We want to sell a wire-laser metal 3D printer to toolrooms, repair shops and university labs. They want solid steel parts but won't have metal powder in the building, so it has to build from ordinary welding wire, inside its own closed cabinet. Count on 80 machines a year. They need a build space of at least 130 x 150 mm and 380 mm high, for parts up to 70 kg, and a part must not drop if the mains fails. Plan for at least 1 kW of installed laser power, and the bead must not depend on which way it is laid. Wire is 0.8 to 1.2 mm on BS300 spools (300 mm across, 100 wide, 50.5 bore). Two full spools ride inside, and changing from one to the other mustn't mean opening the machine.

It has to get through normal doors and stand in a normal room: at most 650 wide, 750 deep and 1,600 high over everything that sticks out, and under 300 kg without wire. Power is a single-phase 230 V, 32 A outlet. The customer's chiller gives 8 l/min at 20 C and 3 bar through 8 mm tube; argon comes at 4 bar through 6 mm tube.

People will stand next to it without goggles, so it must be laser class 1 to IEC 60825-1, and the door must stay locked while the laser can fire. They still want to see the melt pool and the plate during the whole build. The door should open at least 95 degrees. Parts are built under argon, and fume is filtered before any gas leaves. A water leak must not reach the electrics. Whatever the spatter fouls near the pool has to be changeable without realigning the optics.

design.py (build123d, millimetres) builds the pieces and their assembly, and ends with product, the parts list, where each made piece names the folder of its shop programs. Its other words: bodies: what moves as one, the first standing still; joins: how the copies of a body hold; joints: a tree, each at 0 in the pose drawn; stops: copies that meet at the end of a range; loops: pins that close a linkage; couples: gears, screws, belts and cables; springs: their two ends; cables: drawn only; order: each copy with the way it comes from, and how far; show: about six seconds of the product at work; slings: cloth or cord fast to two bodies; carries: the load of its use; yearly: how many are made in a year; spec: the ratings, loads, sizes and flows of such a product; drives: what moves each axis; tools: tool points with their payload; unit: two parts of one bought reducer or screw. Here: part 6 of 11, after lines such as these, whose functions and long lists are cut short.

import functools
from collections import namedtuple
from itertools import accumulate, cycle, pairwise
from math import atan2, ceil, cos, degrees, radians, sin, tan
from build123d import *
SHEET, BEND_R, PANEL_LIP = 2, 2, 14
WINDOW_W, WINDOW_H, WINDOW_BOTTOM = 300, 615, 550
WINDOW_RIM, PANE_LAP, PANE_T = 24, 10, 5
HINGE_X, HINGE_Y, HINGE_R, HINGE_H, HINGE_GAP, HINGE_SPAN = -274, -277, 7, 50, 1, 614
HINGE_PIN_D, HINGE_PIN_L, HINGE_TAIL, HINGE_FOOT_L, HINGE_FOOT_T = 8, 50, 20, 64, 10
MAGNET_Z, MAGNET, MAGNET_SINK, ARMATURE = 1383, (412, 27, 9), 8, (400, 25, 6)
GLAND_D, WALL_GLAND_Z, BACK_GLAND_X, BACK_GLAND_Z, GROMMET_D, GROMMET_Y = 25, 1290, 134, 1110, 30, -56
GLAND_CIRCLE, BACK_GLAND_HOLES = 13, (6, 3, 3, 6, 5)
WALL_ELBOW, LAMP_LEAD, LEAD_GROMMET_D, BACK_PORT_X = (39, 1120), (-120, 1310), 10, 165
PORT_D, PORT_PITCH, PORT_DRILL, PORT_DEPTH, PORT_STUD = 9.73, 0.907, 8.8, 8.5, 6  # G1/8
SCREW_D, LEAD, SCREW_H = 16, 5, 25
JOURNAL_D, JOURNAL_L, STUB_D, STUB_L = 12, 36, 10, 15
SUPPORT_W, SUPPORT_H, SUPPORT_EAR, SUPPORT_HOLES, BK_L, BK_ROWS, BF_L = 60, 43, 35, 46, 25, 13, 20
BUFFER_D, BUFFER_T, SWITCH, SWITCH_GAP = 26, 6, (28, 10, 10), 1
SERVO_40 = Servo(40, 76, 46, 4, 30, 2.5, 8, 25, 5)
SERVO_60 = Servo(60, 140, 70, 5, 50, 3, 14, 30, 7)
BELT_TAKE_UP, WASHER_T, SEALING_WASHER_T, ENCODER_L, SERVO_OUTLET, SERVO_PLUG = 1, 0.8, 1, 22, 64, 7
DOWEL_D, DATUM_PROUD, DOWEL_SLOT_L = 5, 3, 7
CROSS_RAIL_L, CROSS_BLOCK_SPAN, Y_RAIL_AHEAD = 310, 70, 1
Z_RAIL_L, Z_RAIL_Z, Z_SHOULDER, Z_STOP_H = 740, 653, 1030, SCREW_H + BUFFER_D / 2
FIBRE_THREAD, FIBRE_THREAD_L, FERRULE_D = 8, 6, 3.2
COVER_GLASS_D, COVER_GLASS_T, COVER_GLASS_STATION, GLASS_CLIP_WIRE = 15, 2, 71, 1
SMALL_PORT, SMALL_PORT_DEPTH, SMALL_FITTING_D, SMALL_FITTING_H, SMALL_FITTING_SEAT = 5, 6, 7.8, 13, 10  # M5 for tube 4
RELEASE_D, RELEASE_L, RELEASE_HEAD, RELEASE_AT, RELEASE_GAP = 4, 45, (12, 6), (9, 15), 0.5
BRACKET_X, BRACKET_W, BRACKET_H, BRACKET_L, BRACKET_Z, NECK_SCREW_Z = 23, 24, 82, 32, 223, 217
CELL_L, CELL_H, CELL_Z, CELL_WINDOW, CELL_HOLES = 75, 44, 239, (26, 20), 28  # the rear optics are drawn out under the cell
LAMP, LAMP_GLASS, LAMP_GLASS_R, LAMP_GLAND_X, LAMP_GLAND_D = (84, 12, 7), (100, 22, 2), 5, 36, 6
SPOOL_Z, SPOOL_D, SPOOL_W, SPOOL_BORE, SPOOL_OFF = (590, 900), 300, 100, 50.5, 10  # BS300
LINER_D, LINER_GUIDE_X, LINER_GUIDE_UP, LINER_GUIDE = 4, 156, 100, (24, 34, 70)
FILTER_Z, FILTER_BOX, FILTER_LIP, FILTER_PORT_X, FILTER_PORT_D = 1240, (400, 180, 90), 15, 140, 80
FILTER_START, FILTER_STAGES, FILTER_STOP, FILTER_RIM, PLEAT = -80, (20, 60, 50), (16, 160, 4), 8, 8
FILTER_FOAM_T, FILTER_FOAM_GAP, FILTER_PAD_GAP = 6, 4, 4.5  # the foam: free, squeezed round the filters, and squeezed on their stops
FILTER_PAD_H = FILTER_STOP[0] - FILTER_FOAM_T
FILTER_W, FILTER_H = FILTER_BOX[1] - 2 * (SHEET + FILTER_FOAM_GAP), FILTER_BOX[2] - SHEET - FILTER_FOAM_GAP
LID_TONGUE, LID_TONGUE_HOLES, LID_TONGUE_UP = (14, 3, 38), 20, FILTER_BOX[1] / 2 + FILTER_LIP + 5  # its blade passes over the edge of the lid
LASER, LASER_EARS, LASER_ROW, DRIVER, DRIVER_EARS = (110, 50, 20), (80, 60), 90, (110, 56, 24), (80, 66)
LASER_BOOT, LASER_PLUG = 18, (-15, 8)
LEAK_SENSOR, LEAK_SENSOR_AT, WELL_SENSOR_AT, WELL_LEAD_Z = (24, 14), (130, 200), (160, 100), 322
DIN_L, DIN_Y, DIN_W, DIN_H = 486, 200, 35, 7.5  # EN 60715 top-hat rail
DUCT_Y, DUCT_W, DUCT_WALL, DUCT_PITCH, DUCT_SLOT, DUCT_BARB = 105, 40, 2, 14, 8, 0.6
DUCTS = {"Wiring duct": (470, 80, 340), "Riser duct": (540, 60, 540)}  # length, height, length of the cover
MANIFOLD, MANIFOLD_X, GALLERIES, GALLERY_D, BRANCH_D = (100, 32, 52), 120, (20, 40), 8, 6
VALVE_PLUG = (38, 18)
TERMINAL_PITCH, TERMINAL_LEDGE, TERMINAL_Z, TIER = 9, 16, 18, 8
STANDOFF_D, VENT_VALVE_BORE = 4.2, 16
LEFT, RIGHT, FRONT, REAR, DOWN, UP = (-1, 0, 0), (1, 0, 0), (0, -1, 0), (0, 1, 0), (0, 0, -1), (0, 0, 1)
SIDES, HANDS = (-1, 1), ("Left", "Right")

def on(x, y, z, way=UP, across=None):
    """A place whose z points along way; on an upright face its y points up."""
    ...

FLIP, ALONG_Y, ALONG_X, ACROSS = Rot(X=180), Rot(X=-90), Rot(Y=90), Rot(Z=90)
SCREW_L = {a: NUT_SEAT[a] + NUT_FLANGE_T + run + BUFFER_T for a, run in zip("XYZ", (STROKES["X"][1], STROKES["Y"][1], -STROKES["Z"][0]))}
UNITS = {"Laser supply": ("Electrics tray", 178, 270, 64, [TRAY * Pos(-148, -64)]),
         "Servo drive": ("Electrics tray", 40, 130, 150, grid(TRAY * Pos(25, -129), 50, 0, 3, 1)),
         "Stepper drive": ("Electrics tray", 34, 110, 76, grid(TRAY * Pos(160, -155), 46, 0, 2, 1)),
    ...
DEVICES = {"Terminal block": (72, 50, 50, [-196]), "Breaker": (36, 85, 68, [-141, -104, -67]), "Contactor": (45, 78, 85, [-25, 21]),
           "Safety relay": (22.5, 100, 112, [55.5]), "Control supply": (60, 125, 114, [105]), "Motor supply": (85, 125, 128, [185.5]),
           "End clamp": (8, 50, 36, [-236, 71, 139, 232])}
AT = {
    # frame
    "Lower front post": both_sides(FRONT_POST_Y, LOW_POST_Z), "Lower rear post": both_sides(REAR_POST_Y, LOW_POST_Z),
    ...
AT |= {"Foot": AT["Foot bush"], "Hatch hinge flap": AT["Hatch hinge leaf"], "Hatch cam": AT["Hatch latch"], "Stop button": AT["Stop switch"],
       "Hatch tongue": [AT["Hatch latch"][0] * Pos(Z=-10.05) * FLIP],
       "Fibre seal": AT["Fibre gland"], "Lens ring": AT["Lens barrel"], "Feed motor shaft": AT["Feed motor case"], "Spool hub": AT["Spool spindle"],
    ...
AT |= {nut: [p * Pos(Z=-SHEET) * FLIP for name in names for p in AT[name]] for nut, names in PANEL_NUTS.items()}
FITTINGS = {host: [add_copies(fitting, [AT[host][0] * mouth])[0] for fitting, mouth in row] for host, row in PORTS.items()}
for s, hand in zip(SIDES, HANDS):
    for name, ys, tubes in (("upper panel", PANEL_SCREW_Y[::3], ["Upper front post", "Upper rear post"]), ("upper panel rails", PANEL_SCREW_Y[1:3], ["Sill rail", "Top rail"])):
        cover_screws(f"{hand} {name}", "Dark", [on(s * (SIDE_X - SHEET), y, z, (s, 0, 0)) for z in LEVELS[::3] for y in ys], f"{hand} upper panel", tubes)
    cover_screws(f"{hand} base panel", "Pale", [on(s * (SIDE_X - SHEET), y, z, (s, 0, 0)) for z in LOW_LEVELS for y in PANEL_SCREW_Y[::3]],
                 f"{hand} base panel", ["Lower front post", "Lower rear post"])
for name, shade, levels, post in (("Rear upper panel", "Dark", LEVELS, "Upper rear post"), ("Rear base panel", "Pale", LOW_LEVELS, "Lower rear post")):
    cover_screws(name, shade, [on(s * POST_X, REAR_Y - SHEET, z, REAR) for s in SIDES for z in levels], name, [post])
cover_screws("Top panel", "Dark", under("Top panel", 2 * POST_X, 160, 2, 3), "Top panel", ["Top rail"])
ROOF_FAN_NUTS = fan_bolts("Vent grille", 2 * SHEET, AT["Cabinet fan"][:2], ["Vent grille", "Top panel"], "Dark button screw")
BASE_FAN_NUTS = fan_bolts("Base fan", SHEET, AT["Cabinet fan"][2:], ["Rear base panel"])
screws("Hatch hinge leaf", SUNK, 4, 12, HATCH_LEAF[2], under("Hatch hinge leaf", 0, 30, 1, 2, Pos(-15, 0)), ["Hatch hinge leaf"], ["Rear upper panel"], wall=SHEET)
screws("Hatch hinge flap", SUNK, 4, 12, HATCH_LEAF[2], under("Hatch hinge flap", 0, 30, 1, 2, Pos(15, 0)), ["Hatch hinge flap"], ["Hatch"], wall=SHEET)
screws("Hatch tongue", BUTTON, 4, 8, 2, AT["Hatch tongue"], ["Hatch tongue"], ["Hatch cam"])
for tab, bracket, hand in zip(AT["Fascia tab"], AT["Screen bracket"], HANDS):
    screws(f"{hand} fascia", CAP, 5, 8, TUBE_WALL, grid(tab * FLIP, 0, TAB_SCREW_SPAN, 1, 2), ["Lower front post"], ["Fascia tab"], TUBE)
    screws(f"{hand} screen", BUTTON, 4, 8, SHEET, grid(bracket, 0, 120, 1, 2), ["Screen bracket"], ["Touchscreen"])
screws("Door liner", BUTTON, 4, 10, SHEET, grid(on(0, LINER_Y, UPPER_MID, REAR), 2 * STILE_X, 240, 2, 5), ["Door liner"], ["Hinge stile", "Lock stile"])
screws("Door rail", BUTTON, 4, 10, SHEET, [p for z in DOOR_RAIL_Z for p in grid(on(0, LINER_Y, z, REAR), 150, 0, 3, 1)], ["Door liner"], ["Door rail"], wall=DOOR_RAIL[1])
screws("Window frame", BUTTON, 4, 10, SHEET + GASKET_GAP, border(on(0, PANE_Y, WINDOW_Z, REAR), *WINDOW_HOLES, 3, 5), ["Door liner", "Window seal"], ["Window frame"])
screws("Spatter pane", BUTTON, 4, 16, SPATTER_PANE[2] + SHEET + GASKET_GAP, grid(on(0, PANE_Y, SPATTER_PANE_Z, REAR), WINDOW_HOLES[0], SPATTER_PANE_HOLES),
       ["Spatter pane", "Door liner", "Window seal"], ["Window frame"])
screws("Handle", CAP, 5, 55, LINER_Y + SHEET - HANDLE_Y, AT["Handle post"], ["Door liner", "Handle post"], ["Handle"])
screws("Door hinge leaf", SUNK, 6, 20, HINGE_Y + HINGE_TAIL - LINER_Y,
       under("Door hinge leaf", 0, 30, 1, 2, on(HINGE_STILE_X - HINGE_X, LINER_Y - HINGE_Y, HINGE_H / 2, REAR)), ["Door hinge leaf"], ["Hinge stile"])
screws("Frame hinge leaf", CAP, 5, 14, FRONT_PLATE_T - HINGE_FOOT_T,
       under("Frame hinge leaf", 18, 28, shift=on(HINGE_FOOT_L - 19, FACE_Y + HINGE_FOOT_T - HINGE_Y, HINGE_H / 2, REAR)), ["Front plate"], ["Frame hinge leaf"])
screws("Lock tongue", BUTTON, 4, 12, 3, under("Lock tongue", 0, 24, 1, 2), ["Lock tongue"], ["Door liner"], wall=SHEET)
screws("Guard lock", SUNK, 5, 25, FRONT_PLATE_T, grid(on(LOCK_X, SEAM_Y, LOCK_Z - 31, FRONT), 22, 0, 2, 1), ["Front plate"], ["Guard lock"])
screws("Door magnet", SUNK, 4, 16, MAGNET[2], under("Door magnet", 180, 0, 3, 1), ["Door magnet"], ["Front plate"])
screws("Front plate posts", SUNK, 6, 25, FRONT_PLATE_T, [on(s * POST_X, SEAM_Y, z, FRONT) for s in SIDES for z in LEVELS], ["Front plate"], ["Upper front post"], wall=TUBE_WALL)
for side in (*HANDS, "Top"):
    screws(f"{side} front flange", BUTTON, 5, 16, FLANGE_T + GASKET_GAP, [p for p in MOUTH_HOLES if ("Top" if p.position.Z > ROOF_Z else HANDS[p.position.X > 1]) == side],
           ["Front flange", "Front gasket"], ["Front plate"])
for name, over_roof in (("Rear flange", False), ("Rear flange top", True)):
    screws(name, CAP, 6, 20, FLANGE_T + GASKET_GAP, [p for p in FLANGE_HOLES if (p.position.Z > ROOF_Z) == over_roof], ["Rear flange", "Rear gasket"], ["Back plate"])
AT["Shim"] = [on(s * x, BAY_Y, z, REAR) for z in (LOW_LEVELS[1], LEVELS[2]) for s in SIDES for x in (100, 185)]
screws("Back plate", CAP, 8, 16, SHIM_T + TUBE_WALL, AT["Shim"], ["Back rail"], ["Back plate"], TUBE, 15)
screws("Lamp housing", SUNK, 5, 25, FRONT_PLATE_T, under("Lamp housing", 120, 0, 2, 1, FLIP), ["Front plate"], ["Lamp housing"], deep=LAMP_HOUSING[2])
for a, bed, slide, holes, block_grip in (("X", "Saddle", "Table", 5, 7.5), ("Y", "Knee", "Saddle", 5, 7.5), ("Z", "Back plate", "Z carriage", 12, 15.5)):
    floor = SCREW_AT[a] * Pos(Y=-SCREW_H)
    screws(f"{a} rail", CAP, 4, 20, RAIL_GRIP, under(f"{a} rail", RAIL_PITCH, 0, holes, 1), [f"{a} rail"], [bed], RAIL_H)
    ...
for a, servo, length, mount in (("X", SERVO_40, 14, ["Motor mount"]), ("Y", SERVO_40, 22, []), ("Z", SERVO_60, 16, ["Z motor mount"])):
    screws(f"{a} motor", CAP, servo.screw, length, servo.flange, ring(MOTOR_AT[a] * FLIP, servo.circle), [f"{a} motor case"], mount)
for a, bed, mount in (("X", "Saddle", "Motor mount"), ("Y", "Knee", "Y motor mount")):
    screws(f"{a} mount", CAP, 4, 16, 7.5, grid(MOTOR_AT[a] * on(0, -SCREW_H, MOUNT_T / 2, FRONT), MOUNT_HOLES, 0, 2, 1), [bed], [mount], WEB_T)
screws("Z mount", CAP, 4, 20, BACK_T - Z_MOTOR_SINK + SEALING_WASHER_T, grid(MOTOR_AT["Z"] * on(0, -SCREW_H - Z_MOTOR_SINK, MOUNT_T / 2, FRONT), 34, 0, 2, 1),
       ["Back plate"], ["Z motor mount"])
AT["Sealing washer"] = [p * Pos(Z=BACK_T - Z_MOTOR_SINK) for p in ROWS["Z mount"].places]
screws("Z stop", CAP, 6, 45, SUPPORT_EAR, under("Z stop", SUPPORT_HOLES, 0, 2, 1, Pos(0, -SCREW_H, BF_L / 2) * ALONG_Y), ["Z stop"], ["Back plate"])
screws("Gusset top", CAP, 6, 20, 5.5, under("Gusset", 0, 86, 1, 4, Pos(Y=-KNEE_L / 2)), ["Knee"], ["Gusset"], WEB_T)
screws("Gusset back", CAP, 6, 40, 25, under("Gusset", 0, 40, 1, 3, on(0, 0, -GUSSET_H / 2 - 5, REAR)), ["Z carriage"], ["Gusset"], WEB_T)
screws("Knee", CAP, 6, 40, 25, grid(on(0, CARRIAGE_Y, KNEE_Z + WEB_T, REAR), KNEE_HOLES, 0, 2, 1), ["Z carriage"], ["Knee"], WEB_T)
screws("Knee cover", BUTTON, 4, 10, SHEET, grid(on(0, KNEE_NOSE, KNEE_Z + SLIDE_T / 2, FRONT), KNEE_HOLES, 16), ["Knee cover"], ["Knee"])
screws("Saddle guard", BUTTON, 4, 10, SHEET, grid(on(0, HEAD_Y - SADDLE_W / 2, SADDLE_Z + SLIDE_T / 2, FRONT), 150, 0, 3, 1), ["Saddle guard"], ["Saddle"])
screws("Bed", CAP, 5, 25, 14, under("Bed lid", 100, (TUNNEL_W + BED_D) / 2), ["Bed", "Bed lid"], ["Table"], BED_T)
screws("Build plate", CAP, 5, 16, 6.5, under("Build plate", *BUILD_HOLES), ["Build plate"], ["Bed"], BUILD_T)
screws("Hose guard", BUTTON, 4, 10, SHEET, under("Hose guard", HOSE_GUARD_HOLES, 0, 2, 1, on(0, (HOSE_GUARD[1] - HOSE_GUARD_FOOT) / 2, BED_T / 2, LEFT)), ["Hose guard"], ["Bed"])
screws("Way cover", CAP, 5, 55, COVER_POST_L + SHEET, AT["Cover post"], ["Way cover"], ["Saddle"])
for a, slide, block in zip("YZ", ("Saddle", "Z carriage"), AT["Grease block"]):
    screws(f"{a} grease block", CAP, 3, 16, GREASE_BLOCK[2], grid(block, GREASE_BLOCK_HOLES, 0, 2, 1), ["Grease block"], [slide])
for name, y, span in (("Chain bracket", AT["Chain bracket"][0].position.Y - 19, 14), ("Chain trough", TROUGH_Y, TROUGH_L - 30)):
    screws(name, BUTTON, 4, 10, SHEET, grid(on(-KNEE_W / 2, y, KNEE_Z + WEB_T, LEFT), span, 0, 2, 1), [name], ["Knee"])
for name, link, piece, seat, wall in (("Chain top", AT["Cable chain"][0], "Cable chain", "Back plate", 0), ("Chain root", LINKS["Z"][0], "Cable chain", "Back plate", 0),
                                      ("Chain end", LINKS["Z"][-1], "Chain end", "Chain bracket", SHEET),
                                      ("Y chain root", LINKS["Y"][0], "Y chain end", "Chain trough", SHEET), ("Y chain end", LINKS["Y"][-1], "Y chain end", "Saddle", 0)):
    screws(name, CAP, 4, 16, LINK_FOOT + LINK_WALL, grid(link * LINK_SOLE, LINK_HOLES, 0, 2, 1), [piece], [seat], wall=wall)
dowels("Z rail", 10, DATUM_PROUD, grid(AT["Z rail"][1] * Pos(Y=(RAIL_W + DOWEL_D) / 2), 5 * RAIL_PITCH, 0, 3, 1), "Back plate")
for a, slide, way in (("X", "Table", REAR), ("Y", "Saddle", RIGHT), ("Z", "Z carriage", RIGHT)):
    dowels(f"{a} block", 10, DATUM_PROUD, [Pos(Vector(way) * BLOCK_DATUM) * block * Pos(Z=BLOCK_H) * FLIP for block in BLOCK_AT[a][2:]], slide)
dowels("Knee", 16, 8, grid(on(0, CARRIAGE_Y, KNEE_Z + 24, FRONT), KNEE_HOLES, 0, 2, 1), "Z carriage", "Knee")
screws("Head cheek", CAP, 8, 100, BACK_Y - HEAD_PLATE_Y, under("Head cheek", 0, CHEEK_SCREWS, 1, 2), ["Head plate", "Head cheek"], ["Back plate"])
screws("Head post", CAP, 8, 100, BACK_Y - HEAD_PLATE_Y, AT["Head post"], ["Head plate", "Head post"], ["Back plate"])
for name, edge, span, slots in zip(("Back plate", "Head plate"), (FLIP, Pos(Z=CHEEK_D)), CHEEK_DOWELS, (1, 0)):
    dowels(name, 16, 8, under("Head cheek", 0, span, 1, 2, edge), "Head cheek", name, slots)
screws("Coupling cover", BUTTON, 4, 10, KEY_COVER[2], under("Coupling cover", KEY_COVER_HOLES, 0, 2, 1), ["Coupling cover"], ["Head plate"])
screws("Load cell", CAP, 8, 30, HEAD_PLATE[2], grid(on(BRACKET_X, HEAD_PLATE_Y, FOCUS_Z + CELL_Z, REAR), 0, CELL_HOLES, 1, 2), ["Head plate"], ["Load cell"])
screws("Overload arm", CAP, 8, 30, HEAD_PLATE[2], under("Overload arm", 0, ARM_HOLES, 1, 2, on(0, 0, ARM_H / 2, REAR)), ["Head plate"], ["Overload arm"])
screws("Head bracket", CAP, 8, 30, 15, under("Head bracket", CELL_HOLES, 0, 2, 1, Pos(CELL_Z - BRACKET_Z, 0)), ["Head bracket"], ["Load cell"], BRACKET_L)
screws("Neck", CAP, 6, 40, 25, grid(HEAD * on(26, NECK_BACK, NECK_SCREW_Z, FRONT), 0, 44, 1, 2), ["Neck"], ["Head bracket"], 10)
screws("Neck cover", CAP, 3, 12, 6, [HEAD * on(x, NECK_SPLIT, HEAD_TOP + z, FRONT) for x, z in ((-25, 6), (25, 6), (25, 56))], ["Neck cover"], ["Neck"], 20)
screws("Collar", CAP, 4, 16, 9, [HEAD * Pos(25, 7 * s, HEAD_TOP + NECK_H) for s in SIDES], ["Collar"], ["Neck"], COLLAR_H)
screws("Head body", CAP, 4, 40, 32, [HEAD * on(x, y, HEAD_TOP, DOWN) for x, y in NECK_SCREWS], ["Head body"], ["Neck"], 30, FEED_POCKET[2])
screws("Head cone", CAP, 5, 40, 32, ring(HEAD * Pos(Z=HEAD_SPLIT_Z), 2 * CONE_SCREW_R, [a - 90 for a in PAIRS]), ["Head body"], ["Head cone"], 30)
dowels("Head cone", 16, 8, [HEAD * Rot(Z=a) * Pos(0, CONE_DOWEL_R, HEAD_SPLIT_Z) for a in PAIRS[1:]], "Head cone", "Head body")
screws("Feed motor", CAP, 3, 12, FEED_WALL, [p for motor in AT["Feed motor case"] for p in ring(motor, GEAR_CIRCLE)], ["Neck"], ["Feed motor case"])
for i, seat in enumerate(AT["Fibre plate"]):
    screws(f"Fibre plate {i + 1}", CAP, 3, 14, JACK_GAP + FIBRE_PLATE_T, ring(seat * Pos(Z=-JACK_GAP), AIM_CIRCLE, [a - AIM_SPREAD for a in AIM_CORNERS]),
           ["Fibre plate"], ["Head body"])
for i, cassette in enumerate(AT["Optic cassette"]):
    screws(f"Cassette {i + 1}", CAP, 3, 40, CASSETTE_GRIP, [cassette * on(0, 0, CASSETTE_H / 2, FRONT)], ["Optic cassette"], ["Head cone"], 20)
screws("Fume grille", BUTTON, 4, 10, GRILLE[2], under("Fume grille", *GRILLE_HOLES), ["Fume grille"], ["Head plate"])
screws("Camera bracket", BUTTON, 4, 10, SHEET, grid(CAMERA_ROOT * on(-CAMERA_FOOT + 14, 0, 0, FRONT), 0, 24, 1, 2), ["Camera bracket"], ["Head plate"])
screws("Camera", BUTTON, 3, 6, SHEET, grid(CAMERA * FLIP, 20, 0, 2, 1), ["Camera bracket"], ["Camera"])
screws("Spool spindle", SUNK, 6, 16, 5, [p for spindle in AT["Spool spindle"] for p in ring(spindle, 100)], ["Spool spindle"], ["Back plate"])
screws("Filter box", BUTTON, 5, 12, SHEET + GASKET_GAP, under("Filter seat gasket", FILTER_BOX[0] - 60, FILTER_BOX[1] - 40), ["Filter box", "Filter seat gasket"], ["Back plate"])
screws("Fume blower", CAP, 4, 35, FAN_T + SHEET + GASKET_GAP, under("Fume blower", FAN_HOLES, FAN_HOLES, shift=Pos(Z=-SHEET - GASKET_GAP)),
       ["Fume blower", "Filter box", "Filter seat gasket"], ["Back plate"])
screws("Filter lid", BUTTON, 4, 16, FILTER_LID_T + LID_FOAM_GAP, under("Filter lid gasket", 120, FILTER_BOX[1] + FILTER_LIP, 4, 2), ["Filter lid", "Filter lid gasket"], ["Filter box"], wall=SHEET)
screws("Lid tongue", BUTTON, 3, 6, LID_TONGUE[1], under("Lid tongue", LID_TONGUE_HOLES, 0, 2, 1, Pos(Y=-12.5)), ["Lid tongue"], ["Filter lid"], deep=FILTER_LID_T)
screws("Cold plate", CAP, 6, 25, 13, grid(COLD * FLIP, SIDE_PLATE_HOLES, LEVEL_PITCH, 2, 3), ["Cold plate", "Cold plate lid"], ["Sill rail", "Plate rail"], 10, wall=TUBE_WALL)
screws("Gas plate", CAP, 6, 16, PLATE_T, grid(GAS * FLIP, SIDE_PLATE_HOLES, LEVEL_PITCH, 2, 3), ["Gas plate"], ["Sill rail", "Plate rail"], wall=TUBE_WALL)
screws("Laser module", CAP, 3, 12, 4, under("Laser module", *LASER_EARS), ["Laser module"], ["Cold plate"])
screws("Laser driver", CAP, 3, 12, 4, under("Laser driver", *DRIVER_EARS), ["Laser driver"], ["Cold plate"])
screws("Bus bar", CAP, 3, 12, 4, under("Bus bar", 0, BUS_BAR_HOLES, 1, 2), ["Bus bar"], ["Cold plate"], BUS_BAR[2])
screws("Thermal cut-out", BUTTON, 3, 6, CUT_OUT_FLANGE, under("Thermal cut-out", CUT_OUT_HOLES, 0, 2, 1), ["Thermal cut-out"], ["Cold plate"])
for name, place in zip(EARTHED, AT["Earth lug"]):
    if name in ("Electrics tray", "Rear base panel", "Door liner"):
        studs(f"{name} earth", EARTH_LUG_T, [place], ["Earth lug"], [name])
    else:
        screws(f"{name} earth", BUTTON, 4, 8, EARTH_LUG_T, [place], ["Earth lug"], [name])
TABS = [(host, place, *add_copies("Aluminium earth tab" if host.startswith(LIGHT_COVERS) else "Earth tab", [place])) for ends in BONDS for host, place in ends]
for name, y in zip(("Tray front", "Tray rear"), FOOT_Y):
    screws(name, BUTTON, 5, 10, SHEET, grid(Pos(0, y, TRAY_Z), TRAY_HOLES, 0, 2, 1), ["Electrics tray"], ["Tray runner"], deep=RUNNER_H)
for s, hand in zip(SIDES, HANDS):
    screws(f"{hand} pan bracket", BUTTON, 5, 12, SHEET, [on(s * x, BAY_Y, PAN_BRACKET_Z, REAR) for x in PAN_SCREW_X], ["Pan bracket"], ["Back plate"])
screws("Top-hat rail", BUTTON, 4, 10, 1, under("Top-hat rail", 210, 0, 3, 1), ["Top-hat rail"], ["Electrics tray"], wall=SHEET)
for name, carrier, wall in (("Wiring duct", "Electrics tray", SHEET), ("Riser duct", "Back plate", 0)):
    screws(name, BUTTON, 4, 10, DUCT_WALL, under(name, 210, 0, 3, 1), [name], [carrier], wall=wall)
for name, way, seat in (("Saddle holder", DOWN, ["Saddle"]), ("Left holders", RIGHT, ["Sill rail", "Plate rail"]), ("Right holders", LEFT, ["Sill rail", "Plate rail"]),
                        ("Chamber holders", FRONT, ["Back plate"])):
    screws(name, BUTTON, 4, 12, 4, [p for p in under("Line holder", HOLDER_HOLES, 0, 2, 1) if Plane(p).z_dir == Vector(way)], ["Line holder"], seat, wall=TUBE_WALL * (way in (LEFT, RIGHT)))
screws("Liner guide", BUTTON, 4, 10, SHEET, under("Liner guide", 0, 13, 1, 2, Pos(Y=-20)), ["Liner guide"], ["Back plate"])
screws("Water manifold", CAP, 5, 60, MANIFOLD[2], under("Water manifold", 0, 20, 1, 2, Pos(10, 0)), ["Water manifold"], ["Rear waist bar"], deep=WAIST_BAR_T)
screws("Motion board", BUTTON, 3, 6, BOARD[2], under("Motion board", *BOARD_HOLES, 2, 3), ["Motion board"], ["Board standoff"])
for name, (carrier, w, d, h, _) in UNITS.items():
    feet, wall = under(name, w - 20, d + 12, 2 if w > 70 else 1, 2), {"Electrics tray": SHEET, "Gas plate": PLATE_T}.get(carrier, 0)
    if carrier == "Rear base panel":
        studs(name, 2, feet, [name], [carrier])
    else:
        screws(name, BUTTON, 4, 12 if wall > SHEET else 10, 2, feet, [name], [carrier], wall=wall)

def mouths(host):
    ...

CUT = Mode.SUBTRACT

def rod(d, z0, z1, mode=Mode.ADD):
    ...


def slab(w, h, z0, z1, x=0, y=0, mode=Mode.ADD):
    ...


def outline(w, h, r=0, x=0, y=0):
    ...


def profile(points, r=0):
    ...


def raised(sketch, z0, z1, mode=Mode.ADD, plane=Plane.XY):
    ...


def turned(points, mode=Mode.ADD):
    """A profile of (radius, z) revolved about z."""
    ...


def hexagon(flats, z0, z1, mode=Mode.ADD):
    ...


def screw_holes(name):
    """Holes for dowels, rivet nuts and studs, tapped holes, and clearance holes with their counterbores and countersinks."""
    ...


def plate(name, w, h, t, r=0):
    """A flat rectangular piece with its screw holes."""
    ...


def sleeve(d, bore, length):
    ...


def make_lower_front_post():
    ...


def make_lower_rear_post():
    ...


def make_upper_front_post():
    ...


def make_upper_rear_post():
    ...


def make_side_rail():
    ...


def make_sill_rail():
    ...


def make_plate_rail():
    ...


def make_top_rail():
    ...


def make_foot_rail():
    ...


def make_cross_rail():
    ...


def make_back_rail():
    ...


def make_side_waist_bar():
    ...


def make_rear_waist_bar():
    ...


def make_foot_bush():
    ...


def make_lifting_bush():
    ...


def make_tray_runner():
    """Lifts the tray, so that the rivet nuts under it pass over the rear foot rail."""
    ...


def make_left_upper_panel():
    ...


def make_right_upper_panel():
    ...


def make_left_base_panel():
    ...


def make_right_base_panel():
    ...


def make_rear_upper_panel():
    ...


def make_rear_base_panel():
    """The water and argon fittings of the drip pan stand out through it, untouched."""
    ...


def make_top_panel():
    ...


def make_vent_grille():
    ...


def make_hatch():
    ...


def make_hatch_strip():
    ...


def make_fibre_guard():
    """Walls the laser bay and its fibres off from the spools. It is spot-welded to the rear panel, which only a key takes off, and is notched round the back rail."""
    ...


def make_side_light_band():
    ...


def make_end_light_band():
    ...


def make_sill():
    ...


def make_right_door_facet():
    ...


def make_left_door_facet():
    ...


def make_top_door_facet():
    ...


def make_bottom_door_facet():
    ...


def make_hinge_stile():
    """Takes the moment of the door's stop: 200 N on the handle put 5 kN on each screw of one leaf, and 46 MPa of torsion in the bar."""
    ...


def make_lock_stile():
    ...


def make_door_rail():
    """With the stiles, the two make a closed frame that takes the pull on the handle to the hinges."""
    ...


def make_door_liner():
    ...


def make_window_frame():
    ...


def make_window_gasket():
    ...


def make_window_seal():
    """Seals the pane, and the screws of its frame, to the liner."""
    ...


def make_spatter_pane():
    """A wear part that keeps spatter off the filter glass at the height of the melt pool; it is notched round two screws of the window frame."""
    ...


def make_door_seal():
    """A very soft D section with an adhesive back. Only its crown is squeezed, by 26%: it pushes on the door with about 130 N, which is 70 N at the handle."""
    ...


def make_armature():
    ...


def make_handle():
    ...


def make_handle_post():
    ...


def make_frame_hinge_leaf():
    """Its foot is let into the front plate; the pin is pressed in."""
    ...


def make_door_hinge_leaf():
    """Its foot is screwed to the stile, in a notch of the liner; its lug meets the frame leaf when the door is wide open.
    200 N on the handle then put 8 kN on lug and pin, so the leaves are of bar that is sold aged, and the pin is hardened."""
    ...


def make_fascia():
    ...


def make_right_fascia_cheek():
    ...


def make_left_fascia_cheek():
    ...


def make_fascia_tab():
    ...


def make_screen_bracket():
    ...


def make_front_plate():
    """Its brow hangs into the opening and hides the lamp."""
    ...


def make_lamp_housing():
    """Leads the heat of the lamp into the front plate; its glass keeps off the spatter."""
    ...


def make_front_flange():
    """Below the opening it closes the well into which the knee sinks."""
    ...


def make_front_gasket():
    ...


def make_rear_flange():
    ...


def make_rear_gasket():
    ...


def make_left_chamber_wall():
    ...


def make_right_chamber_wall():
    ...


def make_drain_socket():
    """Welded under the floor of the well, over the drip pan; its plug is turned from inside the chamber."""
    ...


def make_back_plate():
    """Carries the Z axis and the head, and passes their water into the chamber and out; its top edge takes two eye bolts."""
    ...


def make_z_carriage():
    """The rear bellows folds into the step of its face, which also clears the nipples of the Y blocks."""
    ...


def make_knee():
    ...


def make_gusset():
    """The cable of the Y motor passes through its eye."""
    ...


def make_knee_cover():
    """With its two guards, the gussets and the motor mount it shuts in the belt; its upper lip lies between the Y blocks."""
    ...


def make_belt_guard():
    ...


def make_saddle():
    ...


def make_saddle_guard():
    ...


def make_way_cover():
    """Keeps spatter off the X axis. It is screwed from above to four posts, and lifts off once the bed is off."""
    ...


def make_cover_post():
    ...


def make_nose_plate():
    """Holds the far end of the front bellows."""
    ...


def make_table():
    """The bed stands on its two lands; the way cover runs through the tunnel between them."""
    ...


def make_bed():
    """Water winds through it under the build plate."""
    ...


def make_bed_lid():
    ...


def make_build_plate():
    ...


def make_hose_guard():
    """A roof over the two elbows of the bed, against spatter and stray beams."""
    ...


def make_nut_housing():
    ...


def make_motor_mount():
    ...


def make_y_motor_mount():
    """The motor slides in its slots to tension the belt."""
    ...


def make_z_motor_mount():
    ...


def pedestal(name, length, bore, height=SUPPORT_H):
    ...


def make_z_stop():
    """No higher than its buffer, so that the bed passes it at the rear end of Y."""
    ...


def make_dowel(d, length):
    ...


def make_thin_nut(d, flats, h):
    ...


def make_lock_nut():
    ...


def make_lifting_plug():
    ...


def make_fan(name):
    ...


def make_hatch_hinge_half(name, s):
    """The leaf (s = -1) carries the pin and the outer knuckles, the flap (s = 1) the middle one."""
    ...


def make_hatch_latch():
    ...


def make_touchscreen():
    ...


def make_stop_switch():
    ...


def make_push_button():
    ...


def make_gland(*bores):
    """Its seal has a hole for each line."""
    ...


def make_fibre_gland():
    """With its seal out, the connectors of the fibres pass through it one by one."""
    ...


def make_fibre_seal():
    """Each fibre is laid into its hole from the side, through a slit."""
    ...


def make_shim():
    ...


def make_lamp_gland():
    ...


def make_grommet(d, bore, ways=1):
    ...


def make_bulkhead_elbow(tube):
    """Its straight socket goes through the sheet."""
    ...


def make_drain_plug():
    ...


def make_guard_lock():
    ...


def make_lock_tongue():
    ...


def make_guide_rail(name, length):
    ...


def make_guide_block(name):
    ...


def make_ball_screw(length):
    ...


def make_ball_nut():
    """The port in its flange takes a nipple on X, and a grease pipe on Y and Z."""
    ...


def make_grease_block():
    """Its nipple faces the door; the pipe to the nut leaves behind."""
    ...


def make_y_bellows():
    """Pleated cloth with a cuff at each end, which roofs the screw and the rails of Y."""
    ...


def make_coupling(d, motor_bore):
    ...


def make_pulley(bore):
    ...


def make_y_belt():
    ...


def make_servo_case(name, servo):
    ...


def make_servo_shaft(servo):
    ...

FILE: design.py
def make_glass_clip():
    """An open ring of square wire that springs out against its bore."""
    with BuildPart() as piece:
        add(sleeve(COVER_GLASS_D + 0.1, COVER_GLASS_D - 2 * GLASS_CLIP_WIRE, GLASS_CLIP_WIRE))
        slab(COVER_GLASS_D, 2 * GLASS_CLIP_WIRE, 0, GLASS_CLIP_WIRE, COVER_GLASS_D / 2, mode=CUT)
    return piece.part


def make_release_screw():
    d, h = RELEASE_HEAD
    with BuildPart() as piece:
        rod(RELEASE_D, -RELEASE_L, 0)
        rod(d, 0, h)
        with PolarLocations(d / 2, 18):
            rod(1, 0, h, CUT)
    return piece.part


def make_small_fitting(bore):
    with BuildPart() as piece:
        turned([(bore / 2, -4), (SMALL_PORT / 2, -4), (SMALL_PORT / 2, 0), (SMALL_FITTING_D / 2, 0), (SMALL_FITTING_D / 2, SMALL_FITTING_H - 3), (2.8, SMALL_FITTING_H - 3),
                (2.8, SMALL_FITTING_H - 1.5), (SMALL_FITTING_D / 2, SMALL_FITTING_H - 1.5), (SMALL_FITTING_D / 2, SMALL_FITTING_H), (bore / 2, SMALL_FITTING_H)])
        rod(4, 1, SMALL_FITTING_H, CUT)
    return piece.part


def make_load_cell():
    """A single-point cell: the four thin corners round its window carry the gauges."""
    with BuildPart() as piece:
        with BuildSketch():
            Rectangle(CELL_L, CELL_H)
            Rectangle(*CELL_WINDOW, mode=CUT)
            with GridLocations(CELL_WINDOW[0] - 2, CELL_WINDOW[1] + 2, 2, 2):
                Circle(5, mode=CUT)
        extrude(amount=BRACKET_W / 2, both=True)
        screw_holes("Load cell")
    return piece.part


def make_fibre_connector():
    with BuildPart() as piece:
        turned([(0, -FIBRE_THREAD_L), (FIBRE_THREAD / 2, -FIBRE_THREAD_L), (FIBRE_THREAD / 2, 10), (2.5, 12), (2, 20), (0, 20)])
        rod(FERRULE_D, -12, 0)
        hexagon(10, 0, 6)
    return piece.part


def make_camera():
    with BuildPart() as piece:
        slab(36, 29, 0, 29)
        with Locations(on(18, 0, 14.5, RIGHT)):
            rod(26, 0, 24)
            rod(20, 22, 24, CUT)
        screw_holes("Camera")
    return piece.part


def make_spool_spindle():
    with BuildPart() as piece:
        turned([(0, 0), (60, 0), (60, 5), (10, 5), (10, 100), (16, 100), (16, 110), (0, 110)])
        screw_holes("Spool spindle")
    return piece.part


def make_spool_hub():
    end = SPOOL_OFF + SPOOL_W + 10
    with BuildPart() as piece:
        turned([(10.05, 5), (40, 5), (40, SPOOL_OFF), (25, SPOOL_OFF), (25, end), (18, end), (18, 100), (10.05, 100)])
    return piece.part


def make_wire_spool():
    r, bore, wound = SPOOL_D / 2, SPOOL_BORE / 2, SPOOL_D / 2 - 10
    with BuildPart() as piece:
        turned([(bore, 0), (r, 0), (r, 4), (wound, 4), (wound, SPOOL_W - 4), (r, SPOOL_W - 4), (r, SPOOL_W), (bore, SPOOL_W)])
        with PolarLocations(66, 6):
            Hole(23)
    return piece.part


def laser_case(name, size, ears):
    """A sealed case with a sunk lid and four ears, screwed to the cold plate."""
    extrude(outline(*size[:2], 3), size[2])
    raised(outline(size[0] - 6, size[1] - 6, 2), size[2] - 0.5, size[2], CUT)
    for s in SIDES:
        extrude(outline(10, ears[1] + 9, 4, x=s * ears[0] / 2), 4)
    screw_holes(name)


def make_laser_module():
    """The fibre leaves by a boot, beside the two-pole plug."""
    with BuildPart() as piece:
        laser_case("Laser module", LASER, LASER_EARS)
        with Locations(on(LASER[0] / 2, 0, LASER[2] / 2, RIGHT)):
            hexagon(11, 0, 5)
            rod(7, 5, LASER_BOOT)
            slab(14, 10, 0, LASER_PLUG[1], LASER_PLUG[0])
    return piece.part


def make_laser_driver():
    with BuildPart() as piece:
        laser_case("Laser driver", DRIVER, DRIVER_EARS)
        slab(LASER_PLUG[1], 2 * TERMINAL_PITCH + 2, 4, DRIVER[2] - 4, (DRIVER[0] + LASER_PLUG[1]) / 2)
        with Locations(ACROSS):
            terminal_screws(2, -(DRIVER[0] + LASER_PLUG[1]) / 2, DRIVER[2] - 4)
    return piece.part


def make_filter(thickness):
    """A pleated medium in a frame, whose round corners lead it into the foam."""
    w, h = FILTER_W, FILTER_H
    with BuildPart() as piece:
        extrude(Plane.YZ * outline(w, h, 3, y=h / 2), thickness / 2, both=True)
        for s in SIDES:
            with BuildSketch(Plane.XY.offset(FILTER_RIM)), GridLocations(0, PLEAT, 1, (w - 2 * FILTER_RIM) // PLEAT - (s > 0)):
                add(profile([(s * thickness / 2, 1 - PLEAT / 2), (s * thickness / 2, PLEAT / 2 - 1), (s * (2 - thickness / 2), 0)]))
            extrude(amount=h - 2 * FILTER_RIM, mode=CUT)
    return piece.part


def make_filter_seal():
    """Lines the floor and both walls of the box; with the foam of the lid it seals each filter all round. Filters within 0.5 of their size squeeze it by 29 to 38%."""
    w, h = FILTER_BOX[1] - 2 * SHEET, FILTER_BOX[2] - SHEET
    with BuildPart() as piece:
        slab(sum(FILTER_STAGES), w, 0, h)
        fillet(piece.edges().filter_by(Axis.X).group_by(Axis.Z)[0], BEND_R)
        slab(sum(FILTER_STAGES), w - 2 * FILTER_FOAM_T, FILTER_FOAM_T, h, mode=CUT)
    return piece.part


def make_filter_pad():
    """One on each stop takes up the scatter of the stack."""
    return plate("Filter pad", FILTER_FOAM_T, FILTER_STOP[1], FILTER_PAD_H)


def terminal_screws(count, y, z):
    with Locations((0, y, z)), GridLocations(TERMINAL_PITCH, 0, count, 1):
        rod(5, -3, 0, CUT)
        slab(4, 0.8, -4, 0, mode=CUT)


def unit_case(name):
    """The body of a unit on its screwed foot, with its ports; gives its width, depth and height."""
    _, w, d, h, _ = UNITS[name]
    extrude(outline(w, d + 24, 2), 2)
    extrude(outline(w, d, 2), h)
    for mouth in mouths(name):
        with Locations(mouth):
            rod(PORT_D, -PORT_DEPTH, 0, CUT)
            rod(GALLERY_D, -d / 2, 0, CUT)
    screw_holes(name)
    return w, d, h


def make_laser_supply():
    """Two fans draw air in at the front; it leaves by the louvres."""
    with BuildPart() as piece:
        w, d, h = unit_case("Laser supply")
        with Locations(on(20, -d / 2, h / 2 + 1, FRONT)), GridLocations(h - 2, 0, 2, 1):
            for r in range(26, 8, -6):
                rod(2 * r, -3, 0, CUT)
                rod(2 * r - 8, -3, 0)
        with GridLocations(10, 0, 15, 1):
            slab(4, 60, h - 2, h, y=d / 4, mode=CUT)
        slab(w - 16, 2 * TERMINAL_LEDGE, h / 2, h, y=d / 2, mode=CUT)
        terminal_screws(9, (d - TERMINAL_LEDGE) / 2, h / 2)
    return piece.part


def make_drive(name):
    """Fins on one side, three plugs at the rear."""
    with BuildPart() as piece:
        w, d, h = unit_case(name)
        with GridLocations(0, 8, 1, d // 8 - 2):
            slab(16, 5, 4, h, -w / 2, mode=CUT)
        for z in (h / 4, h / 2, h - 4):
            slab(w, 12, z, z + 2, y=d / 2, mode=CUT)
        slab(14, 30, h - 1, h, 4, mode=CUT)
        terminal_screws(3, d / 2 - 12, h)
    return piece.part


def make_computer():
    with BuildPart() as piece:
        w, d, h = unit_case("Computer")
        with GridLocations(7, 0, w // 7 - 1, 1):
            slab(4, d, h - 10, h, mode=CUT)
    return piece.part


def make_line_filter():
    with BuildPart() as piece:
        w, d, h = unit_case("Line filter")
        for s in SIDES:
            slab(w, 2 * TERMINAL_LEDGE, h - 12, h, y=s * d / 2, mode=CUT)
            terminal_screws(3, s * (d - TERMINAL_LEDGE) / 2, h - 12)
    return piece.part


def make_brake_resistor():
    with BuildPart() as piece:
        w, d, h = unit_case("Brake resistor")
        with GridLocations(w / 3, 0, 3, 1):
            slab(w / 8, d, h - 3, h, mode=CUT)
    return piece.part


def make_gas_regulator():
    """The knob stands over the body, the gauge hangs under it."""
    with BuildPart() as piece:
        w, d, h = unit_case("Gas regulator")
        with Locations(on(0, 0, h / 2, RIGHT)):
            rod(10, -w, 0)
            rod(20, 0, w / 2 + 16)
            rod(26, w / 2 + 16, w / 2 + 40)
            with PolarLocations(14, 10):
                rod(5, w / 2 + 20, w / 2 + 40, CUT)
        with Locations((-w / 2 - 28, 0)):
            rod(40, 5, h)
            rod(35, h - 2, h, CUT)
    return piece.part


def make_gas_valve():
    """Its coil is held on the plunger tube by a nut."""
    with BuildPart() as piece:
        w, d, h = unit_case("Gas valve")
        with Locations(on(w / 2, 0, h / 2, RIGHT)):
            rod(9, 0, 42)
            slab(30, 22, 3, 33)
            hexagon(14, 33, 38)
            slab(VALVE_PLUG[0], 20, VALVE_PLUG[1] - 11, VALVE_PLUG[1] + 11, VALVE_PLUG[0] / 2)
    return piece.part


def make_flow_controller():
    """The sensor and the proportional valve stand on the flow body."""
    with BuildPart() as piece:
        w, d, h = unit_case("Flow controller")
        raised(outline(80, 56, 2, w / 2 + 38, 14), 1, h - 1)
        with Locations(on(w / 2, -30, h / 2, RIGHT)):
            rod(24, 0, 40)
            hexagon(12, 40, 45)
    return piece.part


def make_oxygen_meter():
    with BuildPart() as piece:
        w, d, h = unit_case("Oxygen meter")
        slab(20, 44, h - 1, h, 10, mode=CUT)
        with Locations(on(w / 2, 0, h / 2, RIGHT)):
            rod(24, 0, 22)
    return piece.part


def make_relief_valve():
    """It blows off through the slots in its cap."""
    with BuildPart() as piece:
        w, d, h = unit_case("Relief valve")
        with Locations(on(w / 2, 0, h / 2, RIGHT)):
            hexagon(22, 0, 8)
            rod(20, 8, 30)
            with PolarLocations(10, 6):
                slab(6, 4, 14, 26, mode=CUT)
    return piece.part


def make_vent_valve():
    """Filtered gas lifts the disc in its cap and leaves by the slots."""
    with BuildPart() as piece:
        rod(GLAND_D, -10, 0)
        hexagon(32, 0, 6)
        rod(30, 6, 28)
        rod(VENT_VALVE_BORE, -10, 8, CUT)
        with PolarLocations(15, 6):
            slab(8, 6, 12, 24, mode=CUT)
    return piece.part


def make_flow_switch(name):
    """A reed contact lies in the rib over its piston."""
    with BuildPart() as piece:
        w, d, h = unit_case(name)
        with GridLocations(w, 0, 2, 1):
            slab(w / 2, d, h - 8, h, mode=CUT)
    return piece.part


def make_lid_switch():
    """Its head takes the tongue of the filter lid."""
    with BuildPart() as piece:
        w, d, h = unit_case("Lid switch")
        slab(LID_TONGUE[1] + 2, LID_TONGUE[0] + 2, h - 30, h, mode=CUT)
    return piece.part


def make_lid_tongue():
    w, t, length = LID_TONGUE
    with BuildPart() as piece:
        slab(LID_TONGUE_HOLES + 12, 21, 0, t, y=(t - 21) / 2)
        slab(w, t, -length, t)
        slab(w - 6, t, 4 - length, 11 - length, mode=CUT)
        screw_holes("Lid tongue")
    return piece.part


def make_leak_sensor():
    with BuildPart() as piece:
        rod(LEAK_SENSOR[0], 0, LEAK_SENSOR[1])
        fillet(piece.edges().group_by(Axis.Z)[-1], 2)
    return piece.part


def make_top_hat_rail():
    half = [(13.5, 0), (13.5, DIN_H - 1), (DIN_W / 2, DIN_H - 1), (DIN_W / 2, DIN_H), (12.5, DIN_H), (12.5, 1)]
    with BuildPart() as piece:
        extrude(Plane.YZ * profile(half + [(-y, z) for y, z in half[::-1]]), DIN_L / 2, both=True)
        screw_holes("Top-hat rail")
    return piece.part


def device_case(name):
    """Two claws snap under the lips of the top-hat rail; the terminals lie on the ledges. Gives its width, and the depth and height of its face."""
    w, d, h, _ = DEVICES[name]
    lip, face, ledge = DIN_W / 2, d / 2 - TERMINAL_LEDGE, h / 2 + TIER
    half = [(lip, 0), (lip, -1), (lip - 0.6, -1), (lip + 0.5, -4), (d / 2, -4), (d / 2, ledge), (face, ledge), (face, h)]
    extrude(Plane.YZ * profile(half + [(-y, z) for y, z in half[::-1]]), w / 2, both=True)
    for s in SIDES:
        terminal_screws(max(1, int(w / TERMINAL_PITCH)), s * (face + TERMINAL_LEDGE / 2), ledge)
    return w, 2 * face, h


def make_terminal_block():
    with BuildPart() as piece:
        w, d, h = device_case("Terminal block")
        with GridLocations(TERMINAL_PITCH, 0, w // TERMINAL_PITCH - 1, 1):
            slab(0.8, d, h / 2 + TIER, h, mode=CUT)
    return piece.part


def make_end_clamp():
    with BuildPart() as piece:
        device_case("End clamp")
    return piece.part


def make_breaker():
    with BuildPart() as piece:
        w, d, h = device_case("Breaker")
        slab(w - 6, 18, h - 3, h, mode=CUT)
        with Locations(Pos(Z=h - 6) * Rot(X=-30)):
            slab(w - 8, 5, 0, 16)
    return piece.part


def make_relay(name):
    """A window shows how its contacts stand."""
    with BuildPart() as piece:
        w, d, h = device_case(name)
        slab(w - 8, d / 2, h - 2, h, mode=CUT)
        slab(w / 4, 6, h - 2, h)
    return piece.part


def make_rail_supply(name):
    with BuildPart() as piece:
        w, d, h = device_case(name)
        with GridLocations(7, d, w // 7 - 1, 2):
            slab(3, 30, h - 30, h, mode=CUT)
    return piece.part


def make_duct(name):
    (length, h, _), w = DUCTS[name], DUCT_W / 2
    half = [(w, 0), (w, h - DUCT_WALL), (w + DUCT_BARB, h - DUCT_WALL), (w, h), (w - DUCT_WALL, h), (w - DUCT_WALL, DUCT_WALL)]
    with BuildPart() as piece:
        extrude(Plane.YZ * profile(half + [(-y, z) for y, z in half[::-1]]), length / 2, both=True)
        with GridLocations(DUCT_PITCH, 0, (length - DUCT_PITCH) // (2 * DUCT_PITCH) * 2 + 1, 1):
            slab(DUCT_SLOT, 2 * DUCT_W, 12, h, mode=CUT)
        screw_holes(name)
    return piece.part


def make_duct_cover(name):
    (_, h, length), w = DUCTS[name], DUCT_W / 2
    half = [(w + DUCT_BARB, h), (w + DUCT_BARB, h - DUCT_WALL), (w, h - DUCT_WALL), (w + 1, h - 5), (w + DUCT_WALL, h - 5), (w + DUCT_WALL, h + 1.5)]
    with BuildPart() as piece:
        extrude(Plane.YZ * profile(half + [(-y, z) for y, z in half[::-1]]), length / 2, both=True)
    return piece.part

# ================================================================ assembly
def copies(name, piece):
    return [place * piece for place in AT[name]]


if __name__ == "__main__":
    assembly = Compound(children=[
        *copies("Lower front post", make_lower_front_post()),  # Lower front post
        *copies("Lower rear post", make_lower_rear_post()),  # Lower rear post
        *copies("Upper front post", make_upper_front_post()),  # Upper front post
        *copies("Upper rear post", make_upper_rear_post()),  # Upper rear post
        *copies("Side rail", make_side_rail()),  # Side rail
        *copies("Sill rail", make_sill_rail()),  # Sill rail
        *copies("Plate rail", make_plate_rail()),  # Plate rail
        *copies("Top rail", make_top_rail()),  # Top rail
        *copies("Foot rail", make_foot_rail()),  # Foot rail
        *copies("Cross rail", make_cross_rail()),  # Cross rail
        *copies("Back rail", make_back_rail()),  # Back rail
        *copies("Side waist bar", make_side_waist_bar()),  # Side waist bar
        AT["Rear waist bar"][0] * make_rear_waist_bar(),  # Rear waist bar-1
        *copies("Foot bush", make_foot_bush()),  # Foot bush
        *copies("Lifting bush", make_lifting_bush()),  # Lifting bush
        *copies("Tray runner", make_tray_runner()),  # Tray runner
        AT["Left upper panel"][0] * make_left_upper_panel(),  # Left upper panel-1
        AT["Right upper panel"][0] * make_right_upper_panel(),  # Right upper panel-1
        AT["Left base panel"][0] * make_left_base_panel(),  # Left base panel-1
        AT["Right base panel"][0] * make_right_base_panel(),  # Right base panel-1
        AT["Rear upper panel"][0] * make_rear_upper_panel(),  # Rear upper panel-1
        AT["Rear base panel"][0] * make_rear_base_panel(),  # Rear base panel-1
        AT["Top panel"][0] * make_top_panel(),  # Top panel-1
        *copies("Vent grille", make_vent_grille()),  # Vent grille
        *copies("Cabinet fan", make_fan("Cabinet fan")),  # Cabinet fan
        *copies("Lifting plug", make_lifting_plug()),  # Lifting plug
        AT["Hatch"][0] * make_hatch(),  # Hatch-1
        AT["Hatch strip"][0] * make_hatch_strip(),  # Hatch strip-1
        AT["Fibre guard"][0] * make_fibre_guard(),  # Fibre guard-1
        *copies("Hatch hinge leaf", make_hatch_hinge_half("Hatch hinge leaf", -1)),  # Hatch hinge leaf
        AT["Hatch latch"][0] * make_hatch_latch(),  # Hatch latch-1
        *copies("Side light band", make_side_light_band()),  # Side light band
        *copies("End light band", make_end_light_band()),  # End light band
        AT["Sill"][0] * make_sill(),  # Sill-1
        AT["Fascia"][0] * make_fascia(),  # Fascia-1
        AT["Left fascia cheek"][0] * make_left_fascia_cheek(),  # Left fascia cheek-1
        AT["Right fascia cheek"][0] * make_right_fascia_cheek(),  # Right fascia cheek-1
        *copies("Fascia tab", make_fascia_tab()),  # Fascia tab
        AT["Touchscreen"][0] * make_touchscreen(),  # Touchscreen-1
        *copies("Screen bracket", make_screen_bracket()),  # Screen bracket
        AT["Stop switch"][0] * make_stop_switch(),  # Stop switch-1
        AT["Reset button"][0] * make_push_button(),  # Reset button-1
        AT["Power button"][0] * make_push_button(),  # Power button-1
        AT["Left door facet"][0] * make_left_door_facet(),  # Left door facet-1
        AT["Right door facet"][0] * make_right_door_facet(),  # Right door facet-1
        AT["Top door facet"][0] * make_top_door_facet(),  # Top door facet-1
        AT["Bottom door facet"][0] * make_bottom_door_facet(),  # Bottom door facet-1
        AT["Hinge stile"][0] * make_hinge_stile(),  # Hinge stile-1
        AT["Lock stile"][0] * make_lock_stile(),  # Lock stile-1
        *copies("Door rail", make_door_rail()),  # Door rail
        AT["Door liner"][0] * make_door_liner(),  # Door liner-1
        AT["Window frame"][0] * make_window_frame(),  # Window frame-1
        AT["Window pane"][0] * plate("Window pane", WINDOW_W + 2 * PANE_LAP, WINDOW_H + 2 * PANE_LAP, PANE_T, 5),  # Window pane-1
        AT["Window gasket"][0] * make_window_gasket(),  # Window gasket-1
        AT["Window seal"][0] * make_window_seal(),  # Window seal-1
        AT["Door seal"][0] * make_door_seal(),  # Door seal-1
        AT["Spatter pane"][0] * make_spatter_pane(),  # Spatter pane-1
        AT["Handle"][0] * make_handle(),  # Handle-1
        *copies("Handle post", make_handle_post()),  # Handle post
        *copies("Frame hinge leaf", make_frame_hinge_leaf()),  # Frame hinge leaf
        *copies("Door hinge leaf", make_door_hinge_leaf()),  # Door hinge leaf
        *copies("Hinge pin", make_dowel(HINGE_PIN_D, HINGE_PIN_L)),  # Hinge pin
        *copies("Hinge washer", sleeve(2 * HINGE_R, HINGE_PIN_D + 0.1, HINGE_GAP)),  # Hinge washer
        AT["Lock tongue"][0] * make_lock_tongue(),  # Lock tongue-1
        AT["Guard lock"][0] * make_guard_lock(),  # Guard lock-1
        AT["Armature"][0] * make_armature(),  # Armature-1
        AT["Door magnet"][0] * plate("Door magnet", *MAGNET, 5),  # Door magnet-1
        AT["Front plate"][0] * make_front_plate(),  # Front plate-1
        AT["Front gasket"][0] * make_front_gasket(),  # Front gasket-1
        AT["Front flange"][0] * make_front_flange(),  # Front flange-1
        AT["Left chamber wall"][0] * make_left_chamber_wall(),  # Left chamber wall-1
        AT["Right chamber wall"][0] * make_right_chamber_wall(),  # Right chamber wall-1
        AT["Drain socket"][0] * make_drain_socket(),  # Drain socket-1
        AT["Drain plug"][0] * make_drain_plug(),  # Drain plug-1
        AT["Rear flange"][0] * make_rear_flange(),  # Rear flange-1
        AT["Rear gasket"][0] * make_rear_gasket(),  # Rear gasket-1
        AT["Back plate"][0] * make_back_plate(),  # Back plate-1
        *copies("Shim", make_shim()),  # Shim
        AT["Fibre gland"][0] * make_fibre_gland(),  # Fibre gland-1
        AT["Fibre seal"][0] * make_fibre_seal(),  # Fibre seal-1
        *copies("Wall elbow", make_bulkhead_elbow(6)),  # Wall elbow
        *copies("Back gland", make_gland(*BACK_GLAND_HOLES)),  # Back gland
        AT["Roof grommet"][0] * make_grommet(GROMMET_D, LINER_D, len(SPOOL_Z)),  # Roof grommet-1
        *copies("Lead grommet", make_grommet(LEAD_GROMMET_D, 3)),  # Lead grommet
        AT["Lamp housing"][0] * make_lamp_housing(),  # Lamp housing-1
        AT["Chamber lamp"][0] * plate("Chamber lamp", *LAMP, 3),  # Chamber lamp-1
        AT["Lamp glass"][0] * plate("Lamp glass", *LAMP_GLASS, LAMP_GLASS_R),  # Lamp glass-1
        AT["Lamp gland"][0] * make_lamp_gland(),  # Lamp gland-1
        *copies("X rail", make_guide_rail("X rail", CROSS_RAIL_L)),  # X rail
        *copies("Y rail", make_guide_rail("Y rail", CROSS_RAIL_L)),  # Y rail
        *copies("Z rail", make_guide_rail("Z rail", Z_RAIL_L)),  # Z rail
        *copies("X block", make_guide_block("X block")),  # X block
        *copies("Y block", make_guide_block("Y block")),  # Y block
        *copies("Z block", make_guide_block("Z block")),  # Z block
        AT["X screw"][0] * make_ball_screw(SCREW_L["X"]),  # X screw-1
        AT["Y screw"][0] * make_ball_screw(SCREW_L["Y"]),  # Y screw-1
        AT["Z screw"][0] * make_ball_screw(SCREW_L["Z"]),  # Z screw-1
        AT["X nut"][0] * make_ball_nut(),  # X nut-1
        AT["Y nut"][0] * make_ball_nut(),  # Y nut-1
        AT["Z nut"][0] * make_ball_nut(),  # Z nut-1
        AT["X motor case"][0] * make_servo_case("X motor case", SERVO_40),  # X motor case-1
        AT["X motor shaft"][0] * make_servo_shaft(SERVO_40),  # X motor shaft-1
        AT["Y motor case"][0] * make_servo_case("Y motor case", SERVO_40),  # Y motor case-1
        AT["Y motor shaft"][0] * make_servo_shaft(SERVO_40),  # Y motor shaft-1
        AT["Z motor case"][0] * make_servo_case("Z motor case", SERVO_60),  # Z motor case-1
        AT["Z motor shaft"][0] * make_servo_shaft(SERVO_60),  # Z motor shaft-1
        *copies("Nut housing", make_nut_housing()),  # Nut housing
        *copies("Fixed bearing", pedestal("Fixed bearing", BK_L, JOURNAL_D + 0.03)),  # Fixed bearing
        *copies("Floating bearing", pedestal("Floating bearing", BF_L, STUB_D + 0.03)),  # Floating bearing
        *copies("Bearing locknut", make_thin_nut(JOURNAL_D, 19, 8)),  # Bearing locknut
        *copies("Near buffer", sleeve(BUFFER_D, SCREW_D + 1, BUFFER_T)),  # Near buffer
        *copies("Far buffer", sleeve(BUFFER_D, SCREW_D + 1, BUFFER_T)),  # Far buffer
        AT["Z stop"][0] * make_z_stop(),  # Z stop-1
        AT["X coupling"][0] * make_coupling(25, SERVO_40.shaft),  # X coupling-1
        AT["Z coupling"][0] * make_coupling(32, SERVO_60.shaft),  # Z coupling-1
        AT["Motor mount"][0] * make_motor_mount(),  # Motor mount-1
        AT["Y motor mount"][0] * make_y_motor_mount(),  # Y motor mount-1
        *copies("Washer M4", sleeve(9, 4.3, WASHER_T)),  # Washer M4
        *copies("Lock nut M4", make_lock_nut()),  # Lock nut M4
        *copies("Sealing washer", sleeve(7, 4, SEALING_WASHER_T)),  # Sealing washer
        *copies("Nut M4", make_thin_nut(4, 7, 3.2)),  # Nut M4
        *copies("Dowel 5x10", make_dowel(DOWEL_D, 10)),  # Dowel 5x10
        *copies("Dowel 5x16", make_dowel(DOWEL_D, 16)),  # Dowel 5x16
        AT["Z motor mount"][0] * make_z_motor_mount(),  # Z motor mount-1
        AT["Screw pulley"][0] * make_pulley(STUB_D),  # Screw pulley-1
        AT["Motor pulley"][0] * make_pulley(SERVO_40.shaft),  # Motor pulley-1
        AT["Y belt"][0] * make_y_belt(),  # Y belt-1
        AT["Z carriage"][0] * make_z_carriage(),  # Z carriage-1
        AT["Knee"][0] * make_knee(),  # Knee-1
        *copies("Gusset", make_gusset()),  # Gusset
        AT["Knee cover"][0] * make_knee_cover(),  # Knee cover-1
        *copies("Belt guard", make_belt_guard()),  # Belt guard
        AT["Way cover"][0] * make_way_cover(),  # Way cover-1
        *copies("Cover post", make_cover_post()),  # Cover post
        AT["Nose plate"][0] * make_nose_plate(),  # Nose plate-1
        *copies("Y bellows", make_y_bellows()),  # Y bellows
        *copies("Grease block", make_grease_block()),  # Grease block
        AT["Saddle"][0] * make_saddle(),  # Saddle-1
        AT["Saddle guard"][0] * make_saddle_guard(),  # Saddle guard-1
        AT["Table"][0] * make_table(),  # Table-1
        AT["Bed lid"][0] * make_bed_lid(),  # Bed lid-1
        AT["Bed"][0] * make_bed(),  # Bed-1
        AT["Build plate"][0] * make_build_plate(),  # Build plate-1
        AT["Hose guard"][0] * make_hose_guard(),  # Hose guard-1
        *copies("End home switch", plate("End home switch", *SWITCH, 1)),  # End home switch-1
        *copies("Side home switch", plate("Side home switch", *SWITCH, 1)),  # Side home switch
